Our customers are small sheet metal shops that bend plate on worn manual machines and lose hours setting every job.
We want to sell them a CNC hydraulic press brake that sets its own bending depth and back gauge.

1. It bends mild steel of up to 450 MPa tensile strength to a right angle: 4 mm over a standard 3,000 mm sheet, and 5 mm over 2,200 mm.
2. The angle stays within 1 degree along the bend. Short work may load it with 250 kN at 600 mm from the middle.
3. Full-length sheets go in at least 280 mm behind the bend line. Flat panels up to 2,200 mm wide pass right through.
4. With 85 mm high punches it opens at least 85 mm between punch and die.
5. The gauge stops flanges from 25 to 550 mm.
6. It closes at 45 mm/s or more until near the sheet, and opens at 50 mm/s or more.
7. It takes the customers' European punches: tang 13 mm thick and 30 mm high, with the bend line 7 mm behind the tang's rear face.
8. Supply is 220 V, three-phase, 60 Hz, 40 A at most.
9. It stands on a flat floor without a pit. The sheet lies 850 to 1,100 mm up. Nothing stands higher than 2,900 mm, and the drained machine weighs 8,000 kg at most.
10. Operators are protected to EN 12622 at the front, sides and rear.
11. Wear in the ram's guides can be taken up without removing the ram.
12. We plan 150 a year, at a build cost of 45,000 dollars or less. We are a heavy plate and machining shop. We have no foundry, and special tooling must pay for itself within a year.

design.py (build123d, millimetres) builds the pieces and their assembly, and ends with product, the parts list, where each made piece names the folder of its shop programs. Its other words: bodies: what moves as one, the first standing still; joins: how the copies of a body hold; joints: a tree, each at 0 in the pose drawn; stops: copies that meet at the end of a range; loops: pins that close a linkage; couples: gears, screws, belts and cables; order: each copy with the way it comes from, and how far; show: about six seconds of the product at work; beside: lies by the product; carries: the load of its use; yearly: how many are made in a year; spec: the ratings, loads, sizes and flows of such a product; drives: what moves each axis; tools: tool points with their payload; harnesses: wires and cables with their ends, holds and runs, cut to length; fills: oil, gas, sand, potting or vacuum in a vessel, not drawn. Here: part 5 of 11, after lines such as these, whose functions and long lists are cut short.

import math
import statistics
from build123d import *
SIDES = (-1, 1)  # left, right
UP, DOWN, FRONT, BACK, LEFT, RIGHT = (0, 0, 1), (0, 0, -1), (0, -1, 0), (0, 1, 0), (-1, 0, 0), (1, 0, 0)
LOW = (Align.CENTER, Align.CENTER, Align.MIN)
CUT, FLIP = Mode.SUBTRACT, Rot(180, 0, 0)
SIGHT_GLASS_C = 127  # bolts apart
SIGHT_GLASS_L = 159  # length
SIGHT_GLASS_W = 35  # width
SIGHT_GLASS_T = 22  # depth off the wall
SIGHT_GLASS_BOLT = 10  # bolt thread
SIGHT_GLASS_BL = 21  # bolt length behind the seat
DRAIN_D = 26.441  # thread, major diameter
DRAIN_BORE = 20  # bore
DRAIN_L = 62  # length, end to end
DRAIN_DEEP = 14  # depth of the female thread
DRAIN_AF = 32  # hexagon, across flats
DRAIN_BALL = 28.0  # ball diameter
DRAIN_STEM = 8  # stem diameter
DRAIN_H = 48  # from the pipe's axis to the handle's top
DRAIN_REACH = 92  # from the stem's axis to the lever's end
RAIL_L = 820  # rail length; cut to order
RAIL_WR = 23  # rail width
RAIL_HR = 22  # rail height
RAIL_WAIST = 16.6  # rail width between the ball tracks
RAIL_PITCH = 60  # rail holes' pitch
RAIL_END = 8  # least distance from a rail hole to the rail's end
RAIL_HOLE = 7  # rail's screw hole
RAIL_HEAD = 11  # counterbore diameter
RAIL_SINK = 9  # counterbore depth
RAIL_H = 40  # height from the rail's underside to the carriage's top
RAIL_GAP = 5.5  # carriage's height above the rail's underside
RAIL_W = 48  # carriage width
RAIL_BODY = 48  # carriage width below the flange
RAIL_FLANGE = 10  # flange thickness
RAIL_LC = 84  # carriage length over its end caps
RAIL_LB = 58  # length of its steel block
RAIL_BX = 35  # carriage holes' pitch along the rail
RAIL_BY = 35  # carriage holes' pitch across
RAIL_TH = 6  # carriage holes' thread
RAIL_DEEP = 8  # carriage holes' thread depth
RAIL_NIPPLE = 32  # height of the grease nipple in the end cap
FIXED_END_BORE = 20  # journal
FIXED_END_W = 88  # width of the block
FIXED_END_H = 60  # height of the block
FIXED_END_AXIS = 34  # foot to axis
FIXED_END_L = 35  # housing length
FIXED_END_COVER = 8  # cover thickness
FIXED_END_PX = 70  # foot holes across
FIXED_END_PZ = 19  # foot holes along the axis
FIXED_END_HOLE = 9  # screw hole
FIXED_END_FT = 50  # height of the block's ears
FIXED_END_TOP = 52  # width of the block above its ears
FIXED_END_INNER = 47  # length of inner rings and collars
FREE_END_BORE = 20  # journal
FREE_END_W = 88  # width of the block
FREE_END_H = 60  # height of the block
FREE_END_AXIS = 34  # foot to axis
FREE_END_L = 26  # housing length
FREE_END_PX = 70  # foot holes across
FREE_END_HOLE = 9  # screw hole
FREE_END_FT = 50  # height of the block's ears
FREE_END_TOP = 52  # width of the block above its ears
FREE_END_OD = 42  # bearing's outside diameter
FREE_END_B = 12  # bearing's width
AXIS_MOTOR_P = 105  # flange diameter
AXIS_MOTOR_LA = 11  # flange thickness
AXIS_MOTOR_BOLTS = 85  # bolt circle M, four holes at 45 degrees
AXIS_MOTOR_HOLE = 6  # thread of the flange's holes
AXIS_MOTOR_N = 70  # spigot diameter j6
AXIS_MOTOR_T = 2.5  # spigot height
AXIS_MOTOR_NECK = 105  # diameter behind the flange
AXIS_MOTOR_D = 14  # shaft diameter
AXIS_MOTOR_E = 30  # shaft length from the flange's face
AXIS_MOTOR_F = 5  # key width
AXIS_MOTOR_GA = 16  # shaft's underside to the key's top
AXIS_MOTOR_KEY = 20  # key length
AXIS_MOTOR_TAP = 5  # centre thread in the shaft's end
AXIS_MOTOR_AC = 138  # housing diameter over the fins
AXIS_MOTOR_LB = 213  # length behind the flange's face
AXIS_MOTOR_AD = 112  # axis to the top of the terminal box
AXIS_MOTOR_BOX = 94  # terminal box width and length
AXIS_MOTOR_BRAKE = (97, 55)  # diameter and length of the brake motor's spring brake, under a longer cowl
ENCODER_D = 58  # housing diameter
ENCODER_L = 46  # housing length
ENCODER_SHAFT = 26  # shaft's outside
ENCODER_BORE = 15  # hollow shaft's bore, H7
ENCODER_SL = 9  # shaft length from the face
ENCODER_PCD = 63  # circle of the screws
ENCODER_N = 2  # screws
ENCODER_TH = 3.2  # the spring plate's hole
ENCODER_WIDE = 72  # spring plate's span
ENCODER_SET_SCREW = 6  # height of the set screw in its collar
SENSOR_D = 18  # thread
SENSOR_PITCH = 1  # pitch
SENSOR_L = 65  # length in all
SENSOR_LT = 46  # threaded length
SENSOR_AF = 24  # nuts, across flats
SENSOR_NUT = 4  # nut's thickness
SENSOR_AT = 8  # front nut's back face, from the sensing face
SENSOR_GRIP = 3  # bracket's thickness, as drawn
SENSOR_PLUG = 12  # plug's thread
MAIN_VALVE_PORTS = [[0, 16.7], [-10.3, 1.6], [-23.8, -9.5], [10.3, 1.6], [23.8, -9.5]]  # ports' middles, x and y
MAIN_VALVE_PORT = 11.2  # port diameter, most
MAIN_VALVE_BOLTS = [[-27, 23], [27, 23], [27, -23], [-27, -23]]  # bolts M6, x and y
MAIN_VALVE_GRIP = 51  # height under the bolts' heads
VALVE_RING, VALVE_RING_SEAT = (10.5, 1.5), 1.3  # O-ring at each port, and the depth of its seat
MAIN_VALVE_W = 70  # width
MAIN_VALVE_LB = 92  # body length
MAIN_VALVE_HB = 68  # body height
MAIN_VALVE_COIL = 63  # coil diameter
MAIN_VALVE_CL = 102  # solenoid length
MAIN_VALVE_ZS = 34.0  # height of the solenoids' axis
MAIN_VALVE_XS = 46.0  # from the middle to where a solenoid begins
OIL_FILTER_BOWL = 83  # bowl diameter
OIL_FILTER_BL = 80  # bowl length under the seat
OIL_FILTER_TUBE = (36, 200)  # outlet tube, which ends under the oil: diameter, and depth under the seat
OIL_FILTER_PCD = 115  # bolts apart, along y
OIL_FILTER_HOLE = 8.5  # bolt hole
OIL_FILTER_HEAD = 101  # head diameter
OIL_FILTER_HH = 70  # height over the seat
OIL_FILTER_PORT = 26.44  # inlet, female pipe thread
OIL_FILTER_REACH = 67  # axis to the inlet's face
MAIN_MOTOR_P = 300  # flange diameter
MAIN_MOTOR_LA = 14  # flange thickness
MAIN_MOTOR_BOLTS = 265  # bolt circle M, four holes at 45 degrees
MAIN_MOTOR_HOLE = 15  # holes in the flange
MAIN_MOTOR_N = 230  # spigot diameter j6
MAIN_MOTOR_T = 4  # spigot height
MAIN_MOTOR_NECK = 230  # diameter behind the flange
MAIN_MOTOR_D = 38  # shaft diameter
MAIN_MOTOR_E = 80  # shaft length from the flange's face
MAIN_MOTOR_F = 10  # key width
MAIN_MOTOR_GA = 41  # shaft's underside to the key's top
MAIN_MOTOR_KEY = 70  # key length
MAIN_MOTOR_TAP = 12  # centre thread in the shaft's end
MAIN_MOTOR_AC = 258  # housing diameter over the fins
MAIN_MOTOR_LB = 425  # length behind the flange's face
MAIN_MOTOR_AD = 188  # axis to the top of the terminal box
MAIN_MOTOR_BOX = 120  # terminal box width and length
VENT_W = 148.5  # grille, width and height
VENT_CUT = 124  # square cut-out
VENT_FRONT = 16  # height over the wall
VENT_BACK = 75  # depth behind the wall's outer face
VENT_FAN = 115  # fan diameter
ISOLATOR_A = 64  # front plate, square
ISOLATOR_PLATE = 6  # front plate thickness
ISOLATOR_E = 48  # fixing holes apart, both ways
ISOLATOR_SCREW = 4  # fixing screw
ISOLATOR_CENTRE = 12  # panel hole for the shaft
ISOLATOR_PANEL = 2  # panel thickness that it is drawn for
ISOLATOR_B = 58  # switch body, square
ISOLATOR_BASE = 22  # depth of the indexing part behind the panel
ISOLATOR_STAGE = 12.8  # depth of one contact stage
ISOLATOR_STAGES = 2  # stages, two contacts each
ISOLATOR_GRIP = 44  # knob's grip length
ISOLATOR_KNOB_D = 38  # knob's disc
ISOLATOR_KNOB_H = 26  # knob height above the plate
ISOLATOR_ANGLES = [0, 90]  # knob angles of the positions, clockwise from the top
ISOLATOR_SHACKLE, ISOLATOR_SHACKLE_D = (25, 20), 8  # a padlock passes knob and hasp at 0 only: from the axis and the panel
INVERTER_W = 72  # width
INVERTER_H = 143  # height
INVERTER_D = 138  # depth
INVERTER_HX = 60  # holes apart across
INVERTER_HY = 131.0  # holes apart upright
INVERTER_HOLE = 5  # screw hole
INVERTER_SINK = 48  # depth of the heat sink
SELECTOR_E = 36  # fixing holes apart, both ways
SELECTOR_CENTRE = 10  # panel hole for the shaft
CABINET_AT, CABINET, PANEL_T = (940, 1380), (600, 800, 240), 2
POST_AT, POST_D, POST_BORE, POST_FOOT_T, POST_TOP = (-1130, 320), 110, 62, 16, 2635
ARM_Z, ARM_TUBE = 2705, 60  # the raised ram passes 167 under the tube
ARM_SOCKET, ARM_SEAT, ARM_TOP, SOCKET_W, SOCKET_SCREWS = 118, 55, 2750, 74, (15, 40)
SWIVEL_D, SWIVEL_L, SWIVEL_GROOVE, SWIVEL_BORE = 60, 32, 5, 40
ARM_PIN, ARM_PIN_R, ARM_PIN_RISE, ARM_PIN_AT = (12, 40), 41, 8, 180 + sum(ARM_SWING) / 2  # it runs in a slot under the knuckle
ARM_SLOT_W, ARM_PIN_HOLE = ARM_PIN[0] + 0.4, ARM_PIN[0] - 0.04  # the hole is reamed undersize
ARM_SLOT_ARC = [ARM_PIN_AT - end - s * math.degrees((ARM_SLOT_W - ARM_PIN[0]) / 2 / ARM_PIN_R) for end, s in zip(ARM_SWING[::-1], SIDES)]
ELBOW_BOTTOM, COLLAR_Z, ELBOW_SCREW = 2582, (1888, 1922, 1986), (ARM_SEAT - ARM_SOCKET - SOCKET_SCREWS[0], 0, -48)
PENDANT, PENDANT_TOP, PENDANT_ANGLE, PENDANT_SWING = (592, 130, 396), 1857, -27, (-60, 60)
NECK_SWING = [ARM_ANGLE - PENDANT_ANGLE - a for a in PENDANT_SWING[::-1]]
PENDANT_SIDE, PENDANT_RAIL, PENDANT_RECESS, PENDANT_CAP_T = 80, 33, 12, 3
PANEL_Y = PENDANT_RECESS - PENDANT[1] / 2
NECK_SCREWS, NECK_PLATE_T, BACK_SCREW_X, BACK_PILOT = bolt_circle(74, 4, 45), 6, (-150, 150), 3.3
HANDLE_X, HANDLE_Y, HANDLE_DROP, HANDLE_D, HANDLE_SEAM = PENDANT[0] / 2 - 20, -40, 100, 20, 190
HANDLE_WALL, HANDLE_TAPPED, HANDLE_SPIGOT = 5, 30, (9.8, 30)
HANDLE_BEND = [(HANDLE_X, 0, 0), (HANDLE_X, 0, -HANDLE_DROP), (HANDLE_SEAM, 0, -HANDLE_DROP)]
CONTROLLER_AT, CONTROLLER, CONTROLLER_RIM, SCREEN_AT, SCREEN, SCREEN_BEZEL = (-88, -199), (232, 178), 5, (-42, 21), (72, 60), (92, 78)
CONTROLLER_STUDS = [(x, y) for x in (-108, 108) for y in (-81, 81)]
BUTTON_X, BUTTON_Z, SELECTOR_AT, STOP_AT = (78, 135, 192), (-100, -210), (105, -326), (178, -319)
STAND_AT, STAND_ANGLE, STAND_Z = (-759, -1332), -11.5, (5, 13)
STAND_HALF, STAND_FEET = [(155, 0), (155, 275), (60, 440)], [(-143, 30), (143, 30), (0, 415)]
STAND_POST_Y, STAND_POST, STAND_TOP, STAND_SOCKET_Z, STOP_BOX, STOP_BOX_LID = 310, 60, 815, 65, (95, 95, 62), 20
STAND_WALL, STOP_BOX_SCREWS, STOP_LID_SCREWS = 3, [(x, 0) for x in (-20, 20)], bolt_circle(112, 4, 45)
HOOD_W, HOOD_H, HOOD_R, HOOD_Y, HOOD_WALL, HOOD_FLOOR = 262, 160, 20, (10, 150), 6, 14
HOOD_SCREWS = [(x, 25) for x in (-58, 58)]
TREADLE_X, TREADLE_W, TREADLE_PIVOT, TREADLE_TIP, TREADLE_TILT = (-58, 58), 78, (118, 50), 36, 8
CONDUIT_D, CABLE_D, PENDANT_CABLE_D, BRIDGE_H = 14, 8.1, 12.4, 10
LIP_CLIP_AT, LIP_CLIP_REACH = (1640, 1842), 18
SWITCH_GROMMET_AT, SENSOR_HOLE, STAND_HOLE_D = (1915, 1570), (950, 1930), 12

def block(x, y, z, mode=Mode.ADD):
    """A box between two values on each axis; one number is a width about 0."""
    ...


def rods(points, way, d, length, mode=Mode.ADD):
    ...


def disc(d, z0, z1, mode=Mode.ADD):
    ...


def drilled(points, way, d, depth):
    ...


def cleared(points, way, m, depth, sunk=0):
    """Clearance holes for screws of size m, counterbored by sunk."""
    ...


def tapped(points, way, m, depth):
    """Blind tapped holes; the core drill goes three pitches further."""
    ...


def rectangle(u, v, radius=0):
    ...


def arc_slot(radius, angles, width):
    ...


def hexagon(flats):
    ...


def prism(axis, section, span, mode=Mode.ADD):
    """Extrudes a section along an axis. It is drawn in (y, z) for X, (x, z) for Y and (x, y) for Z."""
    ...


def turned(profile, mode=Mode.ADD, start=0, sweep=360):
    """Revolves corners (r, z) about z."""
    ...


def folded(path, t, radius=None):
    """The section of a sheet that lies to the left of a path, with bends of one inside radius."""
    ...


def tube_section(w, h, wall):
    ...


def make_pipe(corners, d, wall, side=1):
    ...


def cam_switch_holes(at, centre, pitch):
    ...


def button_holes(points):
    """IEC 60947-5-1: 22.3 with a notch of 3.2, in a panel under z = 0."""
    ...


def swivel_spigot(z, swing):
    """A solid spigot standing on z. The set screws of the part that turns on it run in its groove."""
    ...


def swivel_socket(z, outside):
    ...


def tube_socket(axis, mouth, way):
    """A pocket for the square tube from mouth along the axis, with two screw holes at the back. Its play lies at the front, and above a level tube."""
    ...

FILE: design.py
def make_arm_knuckle():  # z = 0 on the arm's axis
    low, top = POST_TOP - ARM_Z, ARM_TOP - ARM_Z
    with BuildPart() as knuckle:
        disc(100, low, top)
        prism("Y", [(0, low), (50, low), (ARM_SOCKET, -45), (ARM_SOCKET, top, 4), (0, top)], SOCKET_W)
        fillet([e for e in knuckle.edges().filter_by(Axis.Z) if 0 < e.center().X < 45], 12)
        swivel_socket(low, 100)
        prism("Z", arc_slot(ARM_PIN_R, ARM_SLOT_ARC, ARM_SLOT_W), (low, low + ARM_PIN_RISE + 1), CUT)
        tube_socket("X", ARM_SOCKET, -1)
        disc(SWIVEL_BORE + 4, low, 24, CUT)
        drilled([(0, 0, 0)], RIGHT, SWIVEL_BORE, ARM_SOCKET)
    return knuckle.part


def make_arm_tube(length, screwed_from_below=False):
    with BuildPart() as tube:
        prism("Z", tube_section(ARM_TUBE, ARM_TUBE, 5), (0, length))
        drilled([(0, 0, z) for s in SOCKET_SCREWS for z in (s, length - s)], BACK, 5, ARM_TUBE)
        if screwed_from_below:
            drilled([(0, 0, length - SOCKET_SCREWS[0])], RIGHT, 6, ARM_TUBE)
    return tube.part


def make_arm_elbow():
    half, low, top = SOCKET_W / 2, ELBOW_BOTTOM - ARM_Z, ARM_TOP - ARM_Z
    with BuildPart() as elbow:
        prism("Y", [(-ARM_SOCKET, top), (-ARM_SOCKET, -45), (-half, -55, 10.5), (-half, low), (half, low), (half, top)], SOCKET_W)
        fillet(elbow.edges().filter_by(Axis.Z).group_by(Axis.X)[-1], 12)
        tube_socket("X", -ARM_SOCKET, 1)
        tube_socket("Z", low, 1)
        disc(SWIVEL_BORE + 4, low, 24, CUT)
        drilled([(0, 0, 0)], LEFT, SWIVEL_BORE, ARM_SOCKET)
        cleared([Vector(ELBOW_SCREW) - (0, 0, 5)], UP, 6, ARM_TUBE / 2, 5)
    return elbow.part


def make_swivel_collar():
    low, step, top = [z - COLLAR_Z[0] for z in COLLAR_Z]
    with BuildPart() as collar:
        disc(88, low, step)
        prism("Z", rectangle(SOCKET_W, SOCKET_W, 12), (step, top))
        swivel_socket(low, 88)
        tube_socket("Z", top, -1)
        disc(SWIVEL_BORE, low, top, CUT)
    return collar.part


# Pendant

def make_pendant_neck():
    high = COLLAR_Z[0] - PENDANT_TOP
    with BuildPart() as neck:
        disc(92, 0, high)
        swivel_spigot(high, NECK_SWING)
        disc(SWIVEL_BORE, 0, high + SWIVEL_L, CUT)
        tapped([(x, y, 0) for x, y in NECK_SCREWS], UP, 6, 14)
    return neck.part


def make_pendant_side():  # x = 0 on its outer face
    y, x = PENDANT[1] / 2, -PENDANT_SIDE
    with BuildPart() as side:
        prism("Z", folded([(x, PANEL_Y), (x, -y), (0, -y), (0, y), (x, y)], PANEL_T, 4), PENDANT[2])
    return side.part


def make_pendant_rail():  # z = 0 on its outer face
    y, z, bevel = PENDANT[1] / 2, -PENDANT_RAIL, PENDANT_RECESS - PANEL_T * math.sin(math.radians(45))
    with BuildPart() as rail:
        prism("X", folded([(y, z), (y, 0), (-y, 0), (-y, z + bevel), (bevel - y, z)], PANEL_T), PENDANT[0] - 2 * PENDANT_SIDE)
        drilled([(x, y, z / 2) for x in BACK_SCREW_X], FRONT, BACK_PILOT, PANEL_T)
        cleared([(u, v, 0) for u, v in NECK_SCREWS], DOWN, 6, PANEL_T)  # in the lower rail these let air in
        disc(SWIVEL_BORE - 2, -PANEL_T, 0, CUT)
    return rail.part


def make_neck_plate():  # carries the neck's moment to the rail's flanges
    with BuildPart() as plate:
        prism("Z", rectangle(160, PENDANT[1] - 4 * PANEL_T, 5), (-NECK_PLATE_T, 0))
        cleared([(u, v, 0) for u, v in NECK_SCREWS], DOWN, 6, NECK_PLATE_T)
        disc(SWIVEL_BORE + 10, -NECK_PLATE_T, 0, CUT)
    return plate.part


def make_pendant_end():
    with BuildPart() as end:
        prism("Z", rectangle((PANEL_T - PENDANT_SIDE, -PANEL_T), PENDANT[1] - 2 * PANEL_T, 4), 4)
        cleared([(HANDLE_X - PENDANT[0] / 2, HANDLE_Y, -2)], UP, 12, 4)
    return end.part


def make_pendant_cap():
    with BuildPart() as cap:
        prism("Z", rectangle(PENDANT_SIDE - 2 * PANEL_T, PENDANT[1] - 2 * PANEL_T, 5), (0, PENDANT_CAP_T))
    return cap.part


def make_pendant_panel():  # its face is z = 0
    with BuildPart() as panel:
        block(PENDANT[0] - 2 * PENDANT_SIDE + 20, (PENDANT_RAIL - 10 - PENDANT[2], 10 - PENDANT_RAIL), (-PANEL_T, 0))
        prism("Z", Pos(*CONTROLLER_AT) * rectangle(CONTROLLER[0] - 30, CONTROLLER[1] - 30, 2), (-PANEL_T, 0), CUT)
        cleared([(CONTROLLER_AT[0] + x, CONTROLLER_AT[1] + y, 0) for x, y in CONTROLLER_STUDS], DOWN, 4, PANEL_T)
        button_holes([(x, y) for x in BUTTON_X for y in BUTTON_Z] + [STOP_AT])
        cam_switch_holes(SELECTOR_AT, SELECTOR_CENTRE, SELECTOR_E)
    return panel.part


def make_pendant_back():
    high = PENDANT[2] - PENDANT_RAIL
    with BuildPart() as back:
        prism("Z", rectangle(PENDANT[0] - 2 * PENDANT_SIDE + 30, high + 20, 5), (0, PANEL_T))
        cleared([(x, s * high / 2, 0) for x in BACK_SCREW_X for s in SIDES], UP, 4, PANEL_T)
    return back.part


def make_handle_bend():  # thick tube, tapped at its top
    with BuildPart() as bend:
        add(make_pipe(HANDLE_BEND, HANDLE_D, HANDLE_WALL))
        drilled(HANDLE_BEND[:1], DOWN, 12, HANDLE_TAPPED)
    return bend.part


def make_pendant_handle():  # its spigots are bonded into the two bends
    d, length = HANDLE_SPIGOT
    with BuildPart() as handle:
        disc(HANDLE_D, -HANDLE_SEAM, HANDLE_SEAM)
        disc(d, -HANDLE_SEAM - length, HANDLE_SEAM + length)
        chamfer([handle.edges().group_by(Axis.Z)[end][0] for end in (0, -1)], 1)
    return handle.part


def make_controller():
    keys = [(46 + 22 * i, 64 - 21 * k) for i in range(3) for k in range(4)] + [(46, -20)] + [(x, -36) for x in (-80, -50, -26, -2)]
    wide_keys = [(79, -20, 38)] + [(x, -60, 24) for x in (-70, -42, -14, 48, 85)]
    with BuildPart() as controller:
        prism("Z", rectangle(*CONTROLLER, 4), (0, 8))
        prism("Z", rectangle(*[side - 2 * CONTROLLER_RIM for side in CONTROLLER], 1), (5, 8), CUT)
        prism("Z", rectangle(CONTROLLER[0] - 32, CONTROLLER[1] - 32, 2), (-55, 0))
        prism("Z", Pos(*SCREEN_AT) * rectangle(*SCREEN_BEZEL, 3), (5, 8))
        prism("Z", Pos(*SCREEN_AT) * rectangle(*SCREEN), (2, 8), CUT)
        for x, y, w in [(x, y, 16) for x, y in keys] + wide_keys:
            prism("Z", Pos(x, y) * rectangle(w, 15, 2), (5, 7.5))
        rods([(x, y, 0) for x, y in CONTROLLER_STUDS], DOWN, 4, 10)
    return controller.part


def make_controller_screen():
    with BuildPart() as screen:
        prism("Z", Pos(*SCREEN_AT) * rectangle(*SCREEN), (2, 4.5))
    return screen.part


# Pedal stand

def make_stand_base():
    with BuildPart() as base:
        prism("Z", STAND_HALF + [(-x, y) for x, y in STAND_HALF[::-1]], STAND_Z)
        drilled([(x, y, 0) for x, y in STAND_FEET], UP, 8, STAND_Z[1])
        drilled([(x, y, 0) for x, y in HOOD_SCREWS], UP, 6, STAND_Z[1])
    return base.part


def make_stand_foot():
    with BuildPart() as foot:
        disc(24, 0, STAND_Z[0])
        disc(8, STAND_Z[0], STAND_Z[1] + 6)
    return foot.part


def make_stand_post():
    with BuildPart() as post:
        prism("Z", tube_section(STAND_POST, STAND_POST, STAND_WALL), (STAND_Z[1], STAND_TOP - 5))
        drilled([(0, 0, STAND_SOCKET_Z)], BACK, 16, STAND_POST)
        drilled([(0, 0, STAND_SOCKET_Z)], FRONT, STAND_HOLE_D, STAND_POST)
    return post.part


def make_stand_cap():
    with BuildPart() as cap:
        prism("Z", rectangle(STAND_POST, STAND_POST, 4.5), (-5, 0))
        disc(20, -5, 0, CUT)
        drilled([(x, y, 0) for x, y in STOP_BOX_SCREWS], DOWN, 4, 5)
    return cap.part


def stop_box_shell(z0, z1, floor):
    w, deep, _ = STOP_BOX
    prism("Z", rectangle(w, deep, 8), (z0, z1))
    prism("Z", rectangle(w - 6, deep - 6, 5), (z0 + floor, z1 + floor), CUT)
    rods([(x, y, z0) for x, y in STOP_LID_SCREWS], UP, 13, z1 - z0)


def make_stop_box():
    high = STOP_BOX[2] - STOP_BOX_LID
    with BuildPart() as box:
        stop_box_shell(0, high, 3)
        disc(20, 0, 3, CUT)
        cleared([(x, y, 0) for x, y in STOP_BOX_SCREWS], UP, 4, 3)
        drilled([(x, y, high) for x, y in STOP_LID_SCREWS], DOWN, 4, 14)
    return box.part


def make_stop_box_lid():
    with BuildPart() as lid:
        stop_box_shell(-STOP_BOX_LID, 0, -PANEL_T)
        button_holes([(0, 0)])
        cleared([(x, y, 0) for x, y in STOP_LID_SCREWS], DOWN, 4, STOP_BOX_LID, 5)
    return lid.part


def hood(inset, floor):
    (front, rear), w, top = HOOD_Y, HOOD_W / 2 - inset, HOOD_H - inset
    with BuildPart(mode=Mode.PRIVATE) as body:
        prism("Y", [(-w, floor), (w, floor), (w, top, HOOD_R - inset), (-w, top, HOOD_R - inset)], HOOD_Y)
        prism("X", [(front, 0), (rear - inset, 0), (rear - inset, top - 70), (rear - inset - 45, top + 10), (front, top + 10)], HOOD_W, Mode.INTERSECT)
    return body.part


def make_foot_switch():  # z = 0 on the stand's base
    (front, rear), (y, z), t = HOOD_Y, TREADLE_PIVOT, HOOD_WALL
    with BuildPart() as switch:
        add(hood(0, 0))
        add(hood(t, HOOD_FLOOR), mode=CUT)
        prism("X", [(front, 0), (rear - t, 0), (rear - t, 72), (front + 30, 72, 25), (front, 30)], 6)
        block(HOOD_W - t, (y - 12, rear - t), (0, z + 12))
        for x in TREADLE_X:
            block((x - TREADLE_W / 2 - 0.2, x + TREADLE_W / 2 + 0.2), (y - 12, y + 12), (HOOD_FLOOR, z + 12), CUT)
        rods([(t - HOOD_W / 2, y, z)], RIGHT, 8, HOOD_W - 2 * t)
        cleared([(u, v, 0) for u, v in HOOD_SCREWS], UP, 6, HOOD_FLOOR)
    return switch.part


def make_treadle():  # about its pivot
    tip = TREADLE_TIP - TREADLE_PIVOT[0]
    with BuildPart() as treadle:
        prism("X", folded([(tip, -14), (tip + 40, 2), (0, 2)], 5, 60), TREADLE_W)
        rods([(-TREADLE_W / 2, 0, 0)], RIGHT, 18, TREADLE_W)
        drilled([(-TREADLE_W / 2, 0, 0)], RIGHT, 8.1, TREADLE_W)
    return treadle.part


# What holds the cables

def make_tie_bridge():
    with BuildPart() as bridge:
        prism("Y", folded([(26, 1.5), (12, 1.5), (12, BRIDGE_H), (-12, BRIDGE_H), (-12, 1.5), (-26, 1.5)], 1.5), 14)
    return bridge.part


def make_p_clip(d):
    with BuildPart() as clip:
        block(12, (-LIP_CLIP_REACH, 7), (0, 2))
        rods([(-6, -LIP_CLIP_REACH, d / 2 + 2)], RIGHT, d + 3, 12)
        drilled([(-6, -LIP_CLIP_REACH, d / 2 + 2)], RIGHT, d + 0.1, 12)
        cleared([(0, 0, 0)], UP, 6, 2)
    return clip.part


def make_cable_gland(d):
    with BuildPart() as gland:
        disc(20, -9, 25)
        for span in ((0, 4), (9, 22)):
            prism("Z", hexagon(24), span)
        disc(d, -9, 25, CUT)
    return gland.part


def make_grommet(hole, bore, t):
    r = hole / 2
    with BuildPart() as grommet:
        turned([(bore / 2, -t - 3), (r + 1.5, -t - 3), (r + 1.5, -t), (r, -t), (r, 0), (r + 4, 0), (r + 4, 3), (bore / 2, 3)])
    return grommet.part


def make_panel_socket():
    with BuildPart() as socket:
        disc(16, -10, 8)
        prism("Z", hexagon(20), (0, 4))
        disc(12, -1, 8, CUT)
        disc(8, -1, 8)
    return socket.part


# Bought units

def make_sight_glass_gauge():
    with BuildPart() as gauge:
        Box(SIGHT_GLASS_W, SIGHT_GLASS_L, SIGHT_GLASS_T - 5, align=(Align.CENTER, Align.CENTER, Align.MIN))
        fillet(gauge.edges().filter_by(Axis.Z), 8)
        with Locations((0, 0, SIGHT_GLASS_T - 5)):
            Box(SIGHT_GLASS_W * 0.5, SIGHT_GLASS_C - 26, 4, mode=Mode.SUBTRACT)  # window
        with Locations((0, SIGHT_GLASS_C / 2, 0), (0, -SIGHT_GLASS_C / 2, 0)):
            Cylinder(SIGHT_GLASS_BOLT / 2, SIGHT_GLASS_BL, align=(Align.CENTER, Align.CENTER, Align.MAX))
        with BuildSketch(Plane.XY.offset(SIGHT_GLASS_T - 5)):
            with Locations((0, SIGHT_GLASS_C / 2), (0, -SIGHT_GLASS_C / 2)):
                RegularPolygon(SIGHT_GLASS_BOLT * 0.75, 6, major_radius=False)
        extrude(amount=5)
    return gauge.part


def make_drain_body():
    with BuildPart() as body:
        with Locations(Rotation(0, 90, 0)):
            Cylinder(DRAIN_BALL / 2 + 2.5, DRAIN_L - 2 * DRAIN_DEEP - 1)
        chamfer(body.edges().filter_by(GeomType.CIRCLE), 1.5)
        for side in (-1, 1):
            with BuildSketch(Plane.YZ.offset(side * DRAIN_L / 2)):
                RegularPolygon(DRAIN_AF / 2, 6, major_radius=False)
            extrude(amount=-side * (DRAIN_DEEP + 1))
        Cylinder(DRAIN_STEM / 2 + 3.5, 0.66 * DRAIN_H, align=(Align.CENTER, Align.CENTER, Align.MIN))  # the stem's neck
        with Locations(Rotation(0, 90, 0)):
            Cylinder(DRAIN_BORE / 2, DRAIN_L, mode=Mode.SUBTRACT)
        with Locations(*[Location((side * (DRAIN_L - DRAIN_DEEP) / 2, 0, 0), (0, 90, 0)) for side in (-1, 1)]):
            Cylinder(DRAIN_D / 2, DRAIN_DEEP, mode=Mode.SUBTRACT)
        Sphere(DRAIN_BALL / 2 + 0.15, mode=Mode.SUBTRACT)
        Cylinder(DRAIN_STEM / 2 + 0.1, DRAIN_H, align=(Align.CENTER, Align.CENTER, Align.MIN), mode=Mode.SUBTRACT)
    return body.part


def make_drain_handle():
    low, thick, wide = 0.66 * DRAIN_H + 0.3, 0.05 * DRAIN_H + 0.5, 1.6 * DRAIN_STEM + 3
    with BuildPart() as handle:
        Sphere(DRAIN_BALL / 2)
        Cylinder(DRAIN_STEM / 2, low + 2 * thick + 2, align=(Align.CENTER, Align.CENTER, Align.MIN))
        with Locations(Rotation(0, 90, 0)):
            Cylinder(DRAIN_BORE / 2, DRAIN_L, mode=Mode.SUBTRACT)
        with BuildSketch(Plane.XZ):  # the lever from the side: a cranked strip
            with BuildLine():
                lever = Polyline((-wide / 2, low + thick / 2), (wide * 0.7, low + thick / 2), (wide * 0.7 + 0.3 * DRAIN_H, DRAIN_H - thick), (DRAIN_REACH - 1, DRAIN_H - thick))
            trace(lever, thick)
        extrude(amount=wide / 2, both=True)
        with BuildSketch(Plane.YZ.offset(wide * 0.7 + 0.36 * DRAIN_H)):  # the plastic sleeve
            with Locations((0, DRAIN_H - thick)):
                RectangleRounded(wide + 3, 2 * thick, 0.9 * thick)
        extrude(amount=DRAIN_REACH - wide * 0.7 - 0.36 * DRAIN_H)
        with BuildSketch(Plane.XY.offset(low + thick)):  # the nut
            RegularPolygon(0.8 * DRAIN_STEM, 6, major_radius=False)
        extrude(amount=0.55 * DRAIN_STEM)
    return handle.part


def rail_helper(length, play):  # the rail's section, grown by the play, drawn along x
    w, n, h = RAIL_WR / 2 + play, RAIL_WAIST / 2 + play, RAIL_HR
    with BuildPart() as bar:
        with BuildSketch(Plane.YZ):
            with BuildLine():
                Polyline((0, -play), (w, -play), (w, h * 0.45), (n, h * 0.58), (n, h * 0.68), (w, h * 0.8), (w, h * 0.95 + play), (w - h * 0.05, h + play), (0, h + play), close=True)
            make_face()
            mirror(about=Plane.YZ)
        extrude(amount=length / 2, both=True)
    return bar.part


def make_rail_rail():
    count = int((RAIL_L - 2 * RAIL_END) // RAIL_PITCH) + 1
    with BuildPart() as rail:
        add(rail_helper(RAIL_L, 0))
        with Locations((0, 0, RAIL_HR)):
            with GridLocations(RAIL_PITCH, 1, count, 1):
                CounterBoreHole(RAIL_HOLE / 2, RAIL_HEAD / 2, RAIL_SINK)
    return rail.part


def make_rail_carriage():
    with BuildPart() as carriage:
        with Locations((0, 0, RAIL_H)):
            Box(RAIL_LB, RAIL_BODY, RAIL_H - RAIL_GAP, align=(Align.CENTER, Align.CENTER, Align.MAX))
            Box(RAIL_LB, RAIL_W, RAIL_FLANGE, align=(Align.CENTER, Align.CENTER, Align.MAX))
        chamfer(carriage.edges().filter_by(Axis.X).group_by(Axis.Z)[-1], RAIL_H * 0.02)
        with Locations((0, 0, RAIL_GAP)):  # the plastic end caps, a little smaller than the block
            Box(RAIL_LC, RAIL_BODY * 0.97, (RAIL_H - RAIL_GAP) * 0.95, align=(Align.CENTER, Align.CENTER, Align.MIN))
        with Locations((RAIL_LC / 2 - RAIL_H * 0.04, 0, RAIL_GAP), (RAIL_H * 0.04 - RAIL_LC / 2, 0, RAIL_GAP)):  # the line between cap and end seal
            Box(0.3, RAIL_W, RAIL_H, align=(Align.CENTER, Align.CENTER, Align.MIN), mode=Mode.SUBTRACT)
            Box(0.3, RAIL_BODY * 0.94, (RAIL_H - RAIL_GAP) * 0.92, align=(Align.CENTER, Align.CENTER, Align.MIN))
        add(rail_helper(RAIL_LC, 0.15), mode=Mode.SUBTRACT)
        with Locations((0, 0, RAIL_H - RAIL_DEEP / 2)):
            with GridLocations(RAIL_BX, RAIL_BY, 2, 2):
                Cylinder(RAIL_TH / 2, RAIL_DEEP, mode=Mode.SUBTRACT)
        drilled([(RAIL_LC / 2, 0, RAIL_NIPPLE)], LEFT, 6, 7)
    return carriage.part


def make_fixed_end_housing():
    top = (Align.CENTER, Align.CENTER, Align.MAX)
    with BuildPart() as housing:
        with Locations((0, -FIXED_END_AXIS, -2)):
            Box(FIXED_END_W, FIXED_END_FT, FIXED_END_L, align=(Align.CENTER, Align.MIN, Align.MAX))
            Box(FIXED_END_TOP, FIXED_END_H, FIXED_END_L, align=(Align.CENTER, Align.MIN, Align.MAX))
        with Locations((0, 0, -2 - FIXED_END_L)):
            Box(FIXED_END_TOP - 2, min(FIXED_END_TOP - 2, 2 * (FIXED_END_H - FIXED_END_AXIS) - 2), FIXED_END_COVER, align=top)
        with Locations(*[Location((x * FIXED_END_PX / 2, 0, -2 - FIXED_END_L / 2 + z * FIXED_END_PZ / 2), (90, 0, 0)) for x in (-1, 1) for z in (-1, 1)]):
            Cylinder(FIXED_END_HOLE / 2, 3 * FIXED_END_H, mode=Mode.SUBTRACT)
        Cylinder(0.7 * FIXED_END_BORE + 1.55, 4 * FIXED_END_L, mode=Mode.SUBTRACT)
    return housing.part


def make_fixed_end_inner():
    with BuildPart() as inner:
        Cylinder(0.7 * FIXED_END_BORE + 1.5, FIXED_END_INNER, align=(Align.CENTER, Align.CENTER, Align.MAX))  # collars and inner rings
        Cylinder(FIXED_END_BORE / 2, 3 * FIXED_END_INNER, mode=Mode.SUBTRACT)
    return inner.part


def make_free_end_housing():
    low = (Align.CENTER, Align.CENTER, Align.MIN)
    with BuildPart() as housing:
        with Locations((0, -FREE_END_AXIS, 0)):
            Box(FREE_END_W, FREE_END_FT, FREE_END_L, align=(Align.CENTER, Align.MIN, Align.CENTER))
            Box(FREE_END_TOP, FREE_END_H, FREE_END_L, align=(Align.CENTER, Align.MIN, Align.CENTER))
        with Locations(*[Location((x * FREE_END_PX / 2, 0, 0), (90, 0, 0)) for x in (-1, 1)]):
            Cylinder(FREE_END_HOLE / 2, 3 * FREE_END_H, mode=Mode.SUBTRACT)
        Cylinder(FREE_END_OD / 2 + 0.03, 3 * FREE_END_L, mode=Mode.SUBTRACT)
    return housing.part

def make_free_end_bearing():
    with BuildPart() as bearing:
        Cylinder(FREE_END_OD / 2, FREE_END_B)
        chamfer(bearing.edges(), 0.4)
        with Locations((0, 0, FREE_END_B / 2), (0, 0, -FREE_END_B / 2)):  # the shields
            Torus((FREE_END_OD + FREE_END_BORE) / 4, 0.08 * (FREE_END_OD - FREE_END_BORE), mode=Mode.SUBTRACT)
        Cylinder(FREE_END_BORE / 2, 2 * FREE_END_B, mode=Mode.SUBTRACT)
    return bearing.part


def make_axis_motor_housing(brake=0):
    front, back = -0.19 * AXIS_MOTOR_AC - AXIS_MOTOR_LA, -AXIS_MOTOR_LB + 0.4 * AXIS_MOTOR_AC  # the finned part
    with BuildPart() as housing:
        with BuildSketch(Plane.XY.offset(front)):
            Circle(AXIS_MOTOR_AC * 0.44)
            with PolarLocations(AXIS_MOTOR_AC * 0.45, 36):
                Rectangle(AXIS_MOTOR_AC * 0.1, AXIS_MOTOR_AC * 0.018)
            Circle(AXIS_MOTOR_AC / 2, mode=Mode.INTERSECT)
        extrude(amount=back - front)
        with Locations((0, 0, front)):
            Cylinder(AXIS_MOTOR_AC * 0.48, AXIS_MOTOR_AC * 0.12, align=(Align.CENTER, Align.CENTER, Align.MAX))  # front shield
            Cylinder(AXIS_MOTOR_NECK / 2, -front, align=(Align.CENTER, Align.CENTER, Align.MIN))
        with Locations((0, 0, -AXIS_MOTOR_LA / 2)):
            Cylinder(AXIS_MOTOR_P / 2, AXIS_MOTOR_LA)
        with Locations((0, 0, AXIS_MOTOR_T / 2)):
            Cylinder(AXIS_MOTOR_N / 2, AXIS_MOTOR_T)
        with PolarLocations(AXIS_MOTOR_BOLTS / 2, 4, 45):
            Cylinder(AXIS_MOTOR_HOLE / 2, 2 * AXIS_MOTOR_LA, mode=Mode.SUBTRACT)
        with Locations((0, AXIS_MOTOR_AD - 1, front - AXIS_MOTOR_BOX * 0.62)):
            Box(AXIS_MOTOR_BOX, AXIS_MOTOR_AD - AXIS_MOTOR_AC * 0.4, AXIS_MOTOR_BOX, align=(Align.CENTER, Align.MAX, Align.CENTER))  # terminal box
        with Locations((0, AXIS_MOTOR_AD - 4, front - AXIS_MOTOR_BOX * 0.62)):
            Box(AXIS_MOTOR_BOX + 4, 8, AXIS_MOTOR_BOX + 4)  # its lid
            with GridLocations(AXIS_MOTOR_BOX - 10, 0.1, 2, 1):
                with Locations((0, 4, AXIS_MOTOR_BOX / 2 - 5), (0, 4, 5 - AXIS_MOTOR_BOX / 2)):
                    Box(6, 2, 6, mode=Mode.SUBTRACT)  # screws, sunk
        with Locations(*[Location((s * AXIS_MOTOR_BOX / 2, (AXIS_MOTOR_AD + AXIS_MOTOR_AC / 2) / 2 - 4, front - AXIS_MOTOR_BOX * 0.62), (0, 90, 0)) for s in SIDES]):
            Cylinder(AXIS_MOTOR_AD * 0.08, 6)  # cable entries
        if brake:
            disc(AXIS_MOTOR_BRAKE[0], back - brake, back)
        Cylinder(AXIS_MOTOR_D / 2 + 0.1, 3 * AXIS_MOTOR_LB, mode=Mode.SUBTRACT)
        add(make_axis_motor_cowl(brake))
    return housing.part


def make_axis_motor_cowl(brake=0):
    length = AXIS_MOTOR_LB + brake
    with BuildPart() as cowl:
        with Locations((0, 0, -length)):
            Cylinder(AXIS_MOTOR_AC / 2, AXIS_MOTOR_AC * 0.4, align=(Align.CENTER, Align.CENTER, Align.MIN))
        fillet(cowl.edges().group_by(Axis.Z)[0], AXIS_MOTOR_AC * 0.05)
        with Locations((0, 0, 3 - length)):
            Cylinder(AXIS_MOTOR_AC * 0.47, AXIS_MOTOR_AC, align=(Align.CENTER, Align.CENTER, Align.MIN), mode=Mode.SUBTRACT)
        with BuildSketch(Plane.XY.offset(-length)):
            for k in (0.36, 0.3, 0.24, 0.18, 0.12):
                Circle(AXIS_MOTOR_AC * (k + 0.018))
                Circle(AXIS_MOTOR_AC * (k - 0.018), mode=Mode.SUBTRACT)
            with PolarLocations(0, 3):
                Rectangle(AXIS_MOTOR_AC, AXIS_MOTOR_AC * 0.04, mode=Mode.SUBTRACT)  # spokes
        extrude(amount=4, mode=Mode.SUBTRACT)  # air grille
    return cowl.part


def make_axis_motor_shaft(brake=0):
    length = AXIS_MOTOR_LB + brake
    with BuildPart() as shaft:
        with Locations((0, 0, AXIS_MOTOR_E)):
            Cylinder(AXIS_MOTOR_D / 2, AXIS_MOTOR_E + length - 0.1 * AXIS_MOTOR_AC, align=(Align.CENTER, Align.CENTER, Align.MAX))
        chamfer(shaft.edges().group_by(Axis.Z)[-1], AXIS_MOTOR_D * 0.05)
        with Locations((0, AXIS_MOTOR_GA - AXIS_MOTOR_D / 2, AXIS_MOTOR_E / 2)):
            Box(AXIS_MOTOR_F, AXIS_MOTOR_D / 2, AXIS_MOTOR_KEY, align=(Align.CENTER, Align.MAX, Align.CENTER))  # key
        with Locations((0, 0, AXIS_MOTOR_E)):
            Cylinder(AXIS_MOTOR_TAP / 2, 4 * AXIS_MOTOR_TAP, mode=Mode.SUBTRACT)
        with Locations((0, 0, -length + 0.2 * AXIS_MOTOR_AC)):
            Cylinder(AXIS_MOTOR_AC * 0.1, AXIS_MOTOR_AC * 0.16)  # fan
            with PolarLocations(AXIS_MOTOR_AC * 0.22, 7):
                Box(AXIS_MOTOR_AC * 0.28, 3, AXIS_MOTOR_AC * 0.16)
    return shaft.part


def make_encoder_housing():
    with BuildPart() as housing:
        Cylinder(ENCODER_D / 2, ENCODER_L, align=(Align.CENTER, Align.CENTER, Align.MAX))
        fillet(housing.edges().sort_by(Axis.Z)[0], 2)
        Box(ENCODER_WIDE, 12, 0.5, align=(Align.CENTER, Align.CENTER, Align.MIN))  # spring plate
        top = 0.5  # of the spring plate
        with Locations((0, 0, top)):
            with PolarLocations(ENCODER_PCD / 2, ENCODER_N):
                Cylinder(ENCODER_TH / 2, 5, align=(Align.CENTER, Align.CENTER, Align.MAX), mode=Mode.SUBTRACT)
        with Locations(Location((ENCODER_D / 2 - 3, 0, -ENCODER_L * 0.6), (0, 90, 0))):
            Cylinder(6, 17, align=(Align.CENTER, Align.CENTER, Align.MIN))  # plug M12
        with Locations((0, 0, -ENCODER_L * 0.7)):
            Cylinder(ENCODER_SHAFT / 2 + 0.1, 2 * ENCODER_L, align=(Align.CENTER, Align.CENTER, Align.MIN), mode=Mode.SUBTRACT)
        Cylinder(ENCODER_BORE / 2 + 1, 3 * ENCODER_L, mode=Mode.SUBTRACT)
    return housing.part


def make_encoder_shaft():
    with BuildPart() as shaft:
        with Locations((0, 0, ENCODER_SL)):
            Cylinder(ENCODER_SHAFT / 2, ENCODER_SL + ENCODER_L * 0.7 - 0.2, align=(Align.CENTER, Align.CENTER, Align.MAX))
        chamfer(shaft.edges().sort_by(Axis.Z)[-1], 0.5)
        Cylinder(ENCODER_BORE / 2, 3 * ENCODER_L, mode=Mode.SUBTRACT)
        drilled([(0, 0, ENCODER_SET_SCREW)], BACK, 3, ENCODER_SHAFT)
    return shaft.part


def make_sensor_barrel():  # with the rear one of its two nuts
    with BuildPart() as barrel:
        Cylinder(SENSOR_D / 2 - 0.7 * SENSOR_PITCH, SENSOR_L - 9, align=(Align.CENTER, Align.CENTER, Align.MAX))
        Cylinder(SENSOR_D / 2, SENSOR_LT, align=(Align.CENTER, Align.CENTER, Align.MAX))
        prism("Z", hexagon(SENSOR_AF), (-SENSOR_AT - SENSOR_GRIP - SENSOR_NUT, -SENSOR_AT - SENSOR_GRIP))
        with Locations((0, 0, -SENSOR_L)):
            Cylinder(SENSOR_PLUG / 2, 10, align=(Align.CENTER, Align.CENTER, Align.MIN))
            Cylinder(SENSOR_PLUG / 2 - 1.2, 6, align=(Align.CENTER, Align.CENTER, Align.MIN), mode=Mode.SUBTRACT)  # the plug's mouth
            with PolarLocations(2.5, 4, 45):
                Cylinder(0.5, 6, align=LOW)  # contact pins, IEC 61076-2-101
    return barrel.part


def make_main_valve_body():  # ISO 4401 NG10
    ports = [(x, y, 0) for x, y in MAIN_VALVE_PORTS]
    with BuildPart() as body:
        Box(MAIN_VALVE_LB, MAIN_VALVE_W, MAIN_VALVE_HB, align=LOW)
        cleared([(x, y, MAIN_VALVE_HB) for x, y in MAIN_VALVE_BOLTS], DOWN, 6, MAIN_VALVE_HB, MAIN_VALVE_HB - MAIN_VALVE_GRIP)
        drilled(ports, UP, MAIN_VALVE_PORT, 20)
        drilled(ports, UP, MAIN_VALVE_PORT + 2.4, VALVE_RING_SEAT)
    return body.part


def make_main_valve_solenoids():
    with BuildPart() as solenoids:
        for s in SIDES:
            with Locations(Location((s * MAIN_VALVE_XS, 0, MAIN_VALVE_ZS), (0, s * 90, 0))):
                Cylinder(MAIN_VALVE_COIL / 2, MAIN_VALVE_CL * 0.72, align=(Align.CENTER, Align.CENTER, Align.MIN))
                Cylinder(MAIN_VALVE_COIL * 0.36, MAIN_VALVE_CL, align=(Align.CENTER, Align.CENTER, Align.MIN))  # nut and hand override
            with Locations((s * (MAIN_VALVE_XS + MAIN_VALVE_CL * 0.36), 0, MAIN_VALVE_ZS + MAIN_VALVE_COIL / 2 - 4)):
                Box(30, 30, 42, align=(Align.CENTER, Align.CENTER, Align.MIN))  # plug
    return solenoids.part


def make_oil_filter_filter():
    low = (Align.CENTER, Align.CENTER, Align.MIN)
    with BuildPart() as body:
        with BuildSketch():
            Circle(OIL_FILTER_HEAD / 2)
            with Locations((0, OIL_FILTER_PCD / 2), (0, -OIL_FILTER_PCD / 2)):
                Circle(OIL_FILTER_HOLE * 1.2)
            make_hull()
        extrude(amount=9)
        Cylinder(OIL_FILTER_HEAD * 0.46, OIL_FILTER_HH * 0.8, align=low)
        Cylinder(OIL_FILTER_HEAD * 0.4, OIL_FILTER_HH, align=low)  # cap
        with Locations(Location((0, 0, OIL_FILTER_HH * 0.42), (0, 90, 0))):
            Cylinder(OIL_FILTER_PORT / 2 + 5, OIL_FILTER_REACH, align=low)
        with Locations(Location((OIL_FILTER_REACH - 7.5, 0, OIL_FILTER_HH * 0.42), (0, 90, 0))):
            Cylinder(OIL_FILTER_PORT / 2, 15, mode=Mode.SUBTRACT)
        Cylinder(OIL_FILTER_BOWL / 2, OIL_FILTER_BL, align=(Align.CENTER, Align.CENTER, Align.MAX))
        disc(OIL_FILTER_TUBE[0], -OIL_FILTER_TUBE[1], 0)
        disc(OIL_FILTER_TUBE[0] - 4, -OIL_FILTER_TUBE[1], -OIL_FILTER_BL, CUT)
        with Locations((0, OIL_FILTER_PCD / 2, 9), (0, -OIL_FILTER_PCD / 2, 9)):
            Hole(OIL_FILTER_HOLE / 2)
    return body.part


def make_main_motor_housing():
    front, back = -0.19 * MAIN_MOTOR_AC - MAIN_MOTOR_LA, -MAIN_MOTOR_LB + 0.4 * MAIN_MOTOR_AC  # the finned part
    with BuildPart() as housing:
        with BuildSketch(Plane.XY.offset(front)):
            Circle(MAIN_MOTOR_AC * 0.44)
            with PolarLocations(MAIN_MOTOR_AC * 0.45, 36):
                Rectangle(MAIN_MOTOR_AC * 0.1, MAIN_MOTOR_AC * 0.018)
            Circle(MAIN_MOTOR_AC / 2, mode=Mode.INTERSECT)
        extrude(amount=back - front)
        with Locations((0, 0, front)):
            Cylinder(MAIN_MOTOR_AC * 0.48, MAIN_MOTOR_AC * 0.12, align=(Align.CENTER, Align.CENTER, Align.MAX))  # front shield
            Cylinder(MAIN_MOTOR_NECK / 2, -front, align=(Align.CENTER, Align.CENTER, Align.MIN))
        with Locations((0, 0, -MAIN_MOTOR_LA / 2)):
            Cylinder(MAIN_MOTOR_P / 2, MAIN_MOTOR_LA)
        with Locations((0, 0, MAIN_MOTOR_T / 2)):
            Cylinder(MAIN_MOTOR_N / 2, MAIN_MOTOR_T)
        with PolarLocations(MAIN_MOTOR_BOLTS / 2, 4, 45):
            Cylinder(MAIN_MOTOR_HOLE / 2, 2 * MAIN_MOTOR_LA, mode=Mode.SUBTRACT)
        with Locations((0, MAIN_MOTOR_AD - 1, front - MAIN_MOTOR_BOX * 0.62)):
            Box(MAIN_MOTOR_BOX, MAIN_MOTOR_AD - MAIN_MOTOR_AC * 0.4, MAIN_MOTOR_BOX, align=(Align.CENTER, Align.MAX, Align.CENTER))  # terminal box
        with Locations((0, MAIN_MOTOR_AD - 4, front - MAIN_MOTOR_BOX * 0.62)):
            Box(MAIN_MOTOR_BOX + 4, 8, MAIN_MOTOR_BOX + 4)  # its lid
            with GridLocations(MAIN_MOTOR_BOX - 10, 0.1, 2, 1):
                with Locations((0, 4, MAIN_MOTOR_BOX / 2 - 5), (0, 4, 5 - MAIN_MOTOR_BOX / 2)):
                    Box(6, 2, 6, mode=Mode.SUBTRACT)  # screws, sunk
        with Locations(*[Location((s * MAIN_MOTOR_BOX / 2, (MAIN_MOTOR_AD + MAIN_MOTOR_AC / 2) / 2 - 4, front - MAIN_MOTOR_BOX * 0.62), (0, 90, 0)) for s in SIDES]):
            Cylinder(MAIN_MOTOR_AD * 0.08, 6)  # cable entries
        Cylinder(MAIN_MOTOR_D / 2 + 0.1, 3 * MAIN_MOTOR_LB, mode=Mode.SUBTRACT)
        add(make_main_motor_cowl())
    return housing.part


def make_main_motor_cowl():
    with BuildPart() as cowl:
        with Locations((0, 0, -MAIN_MOTOR_LB)):
            Cylinder(MAIN_MOTOR_AC / 2, MAIN_MOTOR_AC * 0.4, align=(Align.CENTER, Align.CENTER, Align.MIN))
        fillet(cowl.edges().group_by(Axis.Z)[0], MAIN_MOTOR_AC * 0.05)
        with Locations((0, 0, 3 - MAIN_MOTOR_LB)):
            Cylinder(MAIN_MOTOR_AC * 0.47, MAIN_MOTOR_AC, align=(Align.CENTER, Align.CENTER, Align.MIN), mode=Mode.SUBTRACT)
        with BuildSketch(Plane.XY.offset(-MAIN_MOTOR_LB)):
            for k in (0.36, 0.3, 0.24, 0.18, 0.12):
                Circle(MAIN_MOTOR_AC * (k + 0.018))
                Circle(MAIN_MOTOR_AC * (k - 0.018), mode=Mode.SUBTRACT)
            with PolarLocations(0, 3):
                Rectangle(MAIN_MOTOR_AC, MAIN_MOTOR_AC * 0.04, mode=Mode.SUBTRACT)  # spokes
        extrude(amount=4, mode=Mode.SUBTRACT)  # air grille
    return cowl.part


def make_main_motor_shaft():
    with BuildPart() as shaft:
        with Locations((0, 0, MAIN_MOTOR_E)):
            Cylinder(MAIN_MOTOR_D / 2, MAIN_MOTOR_E + MAIN_MOTOR_LB - 0.1 * MAIN_MOTOR_AC, align=(Align.CENTER, Align.CENTER, Align.MAX))
        chamfer(shaft.edges().group_by(Axis.Z)[-1], MAIN_MOTOR_D * 0.05)
        with Locations((0, MAIN_MOTOR_GA - MAIN_MOTOR_D / 2, MAIN_MOTOR_E / 2)):
            Box(MAIN_MOTOR_F, MAIN_MOTOR_D / 2, MAIN_MOTOR_KEY, align=(Align.CENTER, Align.MAX, Align.CENTER))  # key
        with Locations((0, 0, MAIN_MOTOR_E)):
            Cylinder(MAIN_MOTOR_TAP / 2, 4 * MAIN_MOTOR_TAP, mode=Mode.SUBTRACT)
        with Locations((0, 0, -MAIN_MOTOR_LB + 0.2 * MAIN_MOTOR_AC)):
            Cylinder(MAIN_MOTOR_AC * 0.1, MAIN_MOTOR_AC * 0.16)  # fan
            with PolarLocations(MAIN_MOTOR_AC * 0.22, 7):
                Box(MAIN_MOTOR_AC * 0.28, 3, MAIN_MOTOR_AC * 0.16)
    return shaft.part


def make_vent_grille():
    with BuildPart() as grille:
        Box(VENT_W, VENT_W, VENT_FRONT, align=(Align.CENTER, Align.CENTER, Align.MIN))
        chamfer(grille.edges().group_by(Axis.Z)[-1], VENT_FRONT * 0.4)
        Box(VENT_CUT - 1, VENT_CUT - 1, 18, align=(Align.CENTER, Align.CENTER, Align.MAX))
        Box(VENT_FAN + 8, VENT_FAN + 8, VENT_BACK, align=(Align.CENTER, Align.CENTER, Align.MAX))
        with Locations((0, 0, -VENT_BACK)):
            Cylinder(VENT_FAN / 2, VENT_BACK - 14, align=(Align.CENTER, Align.CENTER, Align.MIN), mode=Mode.SUBTRACT)
            Cylinder(VENT_FAN / 5, VENT_BACK - 14, align=(Align.CENTER, Align.CENTER, Align.MIN))  # motor
        with Locations((0, 0, VENT_FRONT)):
            with GridLocations(1, 12, 1, int(VENT_CUT * 0.85 // 12)):
                Box(VENT_CUT * 0.85, 6, VENT_FRONT, mode=Mode.SUBTRACT)  # louvres
        prism("Y", [(s * (VENT_CUT / 2 + u), -PANEL_T - v) for s, u, v in ((-1, 0.6, 0), (-1, -0.5, 8), (1, -0.5, 8), (1, 0.6, 0))], 20)  # snap hooks
    return grille.part


def make_isolator_plate():
    with BuildPart() as plate:
        with Locations((0, 0, ISOLATOR_PLATE / 2)):
            Box(ISOLATOR_A, ISOLATOR_A, ISOLATOR_PLATE)
        fillet(plate.edges().filter_by(Axis.Z), 3)
        fillet(plate.edges().group_by(Axis.Z)[-1], 1)
        with Locations((0, 0, ISOLATOR_PLATE)):
            Cylinder(ISOLATOR_KNOB_D / 2 + 0.5, 3, mode=Mode.SUBTRACT)  # the knob's seat
            for a in ISOLATOR_ANGLES:  # a mark for each position
                with Locations(Location((0, 0, 0), (0, 0, -a))):
                    with Locations((0, ISOLATOR_KNOB_D / 2 + 2.8, 0)):
                        Box(1, 3, 0.8, mode=Mode.SUBTRACT)
        Cylinder(ISOLATOR_CENTRE / 2 - 1, 4 * ISOLATOR_PLATE, mode=Mode.SUBTRACT)
        with GridLocations(ISOLATOR_E, ISOLATOR_E, 2, 2):
            Cylinder(ISOLATOR_SCREW / 2 + 0.1, 4 * ISOLATOR_PLATE, mode=Mode.SUBTRACT)
            with Locations((0, 0, ISOLATOR_PLATE)):
                Cylinder(ISOLATOR_SCREW + 0.1, 5, mode=Mode.SUBTRACT)
        y, z = ISOLATOR_SHACKLE
        prism("X", [(y - 5, ISOLATOR_PLATE), (y + 5, ISOLATOR_PLATE), (y + 7, z - 7), (y + 7, z + 7, 4), (y - 7, z + 7, 4), (y - 7, z - 7), (y - 5, z - 9)], (-11, -6))  # hasp
        drilled([(0, y, z)], LEFT, ISOLATOR_SHACKLE_D, 11)
    return plate.part


def make_isolator_body():
    with BuildPart() as body:
        with Locations((0, 0, -ISOLATOR_PANEL - ISOLATOR_BASE / 2)):
            Box(ISOLATOR_B, ISOLATOR_B, ISOLATOR_BASE)
        fillet(body.edges().filter_by(Axis.Z), 4)
        for k in range(ISOLATOR_STAGES):
            z = -ISOLATOR_PANEL - ISOLATOR_BASE - k * ISOLATOR_STAGE
            with BuildSketch(Plane.XY.offset(z)):
                RectangleRounded(ISOLATOR_B - 3, ISOLATOR_B - 3, 2)
            extrude(amount=-0.6)
            with BuildSketch(Plane.XY.offset(z - 0.6)):
                RectangleRounded(ISOLATOR_B, ISOLATOR_B - 3, 2)
            extrude(amount=0.6 - ISOLATOR_STAGE)
            with Locations(*[(x * ISOLATOR_B / 2, y * ISOLATOR_B / 4, z - ISOLATOR_STAGE / 2) for x in (-1, 1) for y in (-1, 1)]):
                Box(9, 0.2 * ISOLATOR_B, ISOLATOR_STAGE - 2.6, mode=Mode.SUBTRACT)  # room for the wires
        with BuildSketch(Plane.XY.offset(-ISOLATOR_PANEL - ISOLATOR_BASE - ISOLATOR_STAGES * ISOLATOR_STAGE)):
            RectangleRounded(ISOLATOR_B - 6, ISOLATOR_B - 6, 3)
        extrude(amount=-2)
        with Locations((0, 0, -ISOLATOR_PANEL)):
            Cylinder(ISOLATOR_CENTRE / 2 - 2, 2 * ISOLATOR_PLATE + 1, mode=Mode.SUBTRACT)  # the shaft's socket
            with GridLocations(ISOLATOR_E, ISOLATOR_E, 2, 2):
                Cylinder(ISOLATOR_SCREW / 2 + 0.03, 24, mode=Mode.SUBTRACT)  # threads for the fixing screws, 12 deep
    return body.part


def make_isolator_knob():
    with BuildPart() as knob:
        with Locations((0, 0, ISOLATOR_PLATE + 1)):
            Cylinder(ISOLATOR_KNOB_D / 2, 4.6)
        with BuildSketch(Plane.XY.offset(ISOLATOR_PLATE + 3)):
            SlotOverall(ISOLATOR_GRIP, 0.27 * ISOLATOR_KNOB_D, rotation=90)
        extrude(amount=ISOLATOR_KNOB_H - 3, taper=3)
        fillet(knob.edges().group_by(Axis.Z)[-1], 1)
        with Locations((0, 0.3 * ISOLATOR_GRIP, ISOLATOR_PLATE + ISOLATOR_KNOB_H)):
            Box(1.2, 0.3 * ISOLATOR_GRIP, 0.8, mode=Mode.SUBTRACT)  # pointer line
        with Locations((0, 0, -ISOLATOR_PANEL / 2)):
            Cylinder(ISOLATOR_CENTRE / 2 - 2.1, 2 * ISOLATOR_PLATE + ISOLATOR_PANEL)  # shaft into the switch
        y, z = ISOLATOR_SHACKLE
        prism("X", rectangle((0, y + 7), (z - 7, z + 7), 4), 8)
        drilled([(-6, y, z)], RIGHT, ISOLATOR_SHACKLE_D, 12)
    return knob.part


def make_inverter_sink():
    with BuildPart() as sink:
        Box(INVERTER_W, INVERTER_H, 3, align=(Align.CENTER, Align.CENTER, Align.MIN))  # back plate
        Box(INVERTER_W, INVERTER_H - 5 * INVERTER_HOLE, INVERTER_SINK, align=(Align.CENTER, Align.CENTER, Align.MIN))
        with Locations((0, 0, 5)):
            with GridLocations(INVERTER_W / 8, 1, 7, 1):
                Box(INVERTER_W / 14, INVERTER_H, INVERTER_SINK - 9, align=(Align.CENTER, Align.CENTER, Align.MIN), mode=Mode.SUBTRACT)  # air ways between the fins
        with GridLocations(INVERTER_HX, INVERTER_HY, 2, 2):
            Cylinder(INVERTER_HOLE / 2, 20, mode=Mode.SUBTRACT)
    return sink.part


def make_inverter_housing():
    high = INVERTER_H - 5 * INVERTER_HOLE
    with BuildPart() as housing:
        with Locations((0, 0, INVERTER_SINK)):
            Box(INVERTER_W, high, INVERTER_D - INVERTER_SINK - 2, align=(Align.CENTER, Align.CENTER, Align.MIN))
        fillet(housing.edges().filter_by(Axis.Y).group_by(Axis.Z)[-1], 4)
        with Locations((0, high / 2, (INVERTER_SINK + INVERTER_D) / 2), (0, -high / 2, (INVERTER_SINK + INVERTER_D) / 2)):
            with GridLocations(INVERTER_W / 8, 1, 6, 1):
                Box(INVERTER_W / 20, 4, (INVERTER_D - INVERTER_SINK) * 0.5, mode=Mode.SUBTRACT)  # vents
        with Locations((0, high * 0.22, INVERTER_D - 2)):
            Box(min(INVERTER_W * 0.8, 70), min(high * 0.4, 90), 2, align=(Align.CENTER, Align.CENTER, Align.MIN))  # keypad
        with Locations((0, high * 0.22 + min(high * 0.1, 22), INVERTER_D)):
            Box(min(INVERTER_W * 0.6, 50), min(high * 0.1, 20), 1.5, mode=Mode.SUBTRACT)  # display
        with Locations((0, -high * 0.2, INVERTER_D - 2)):
            Box(INVERTER_W * 0.9, 1, 2, mode=Mode.SUBTRACT)  # terminal cover's edge
    return housing.part
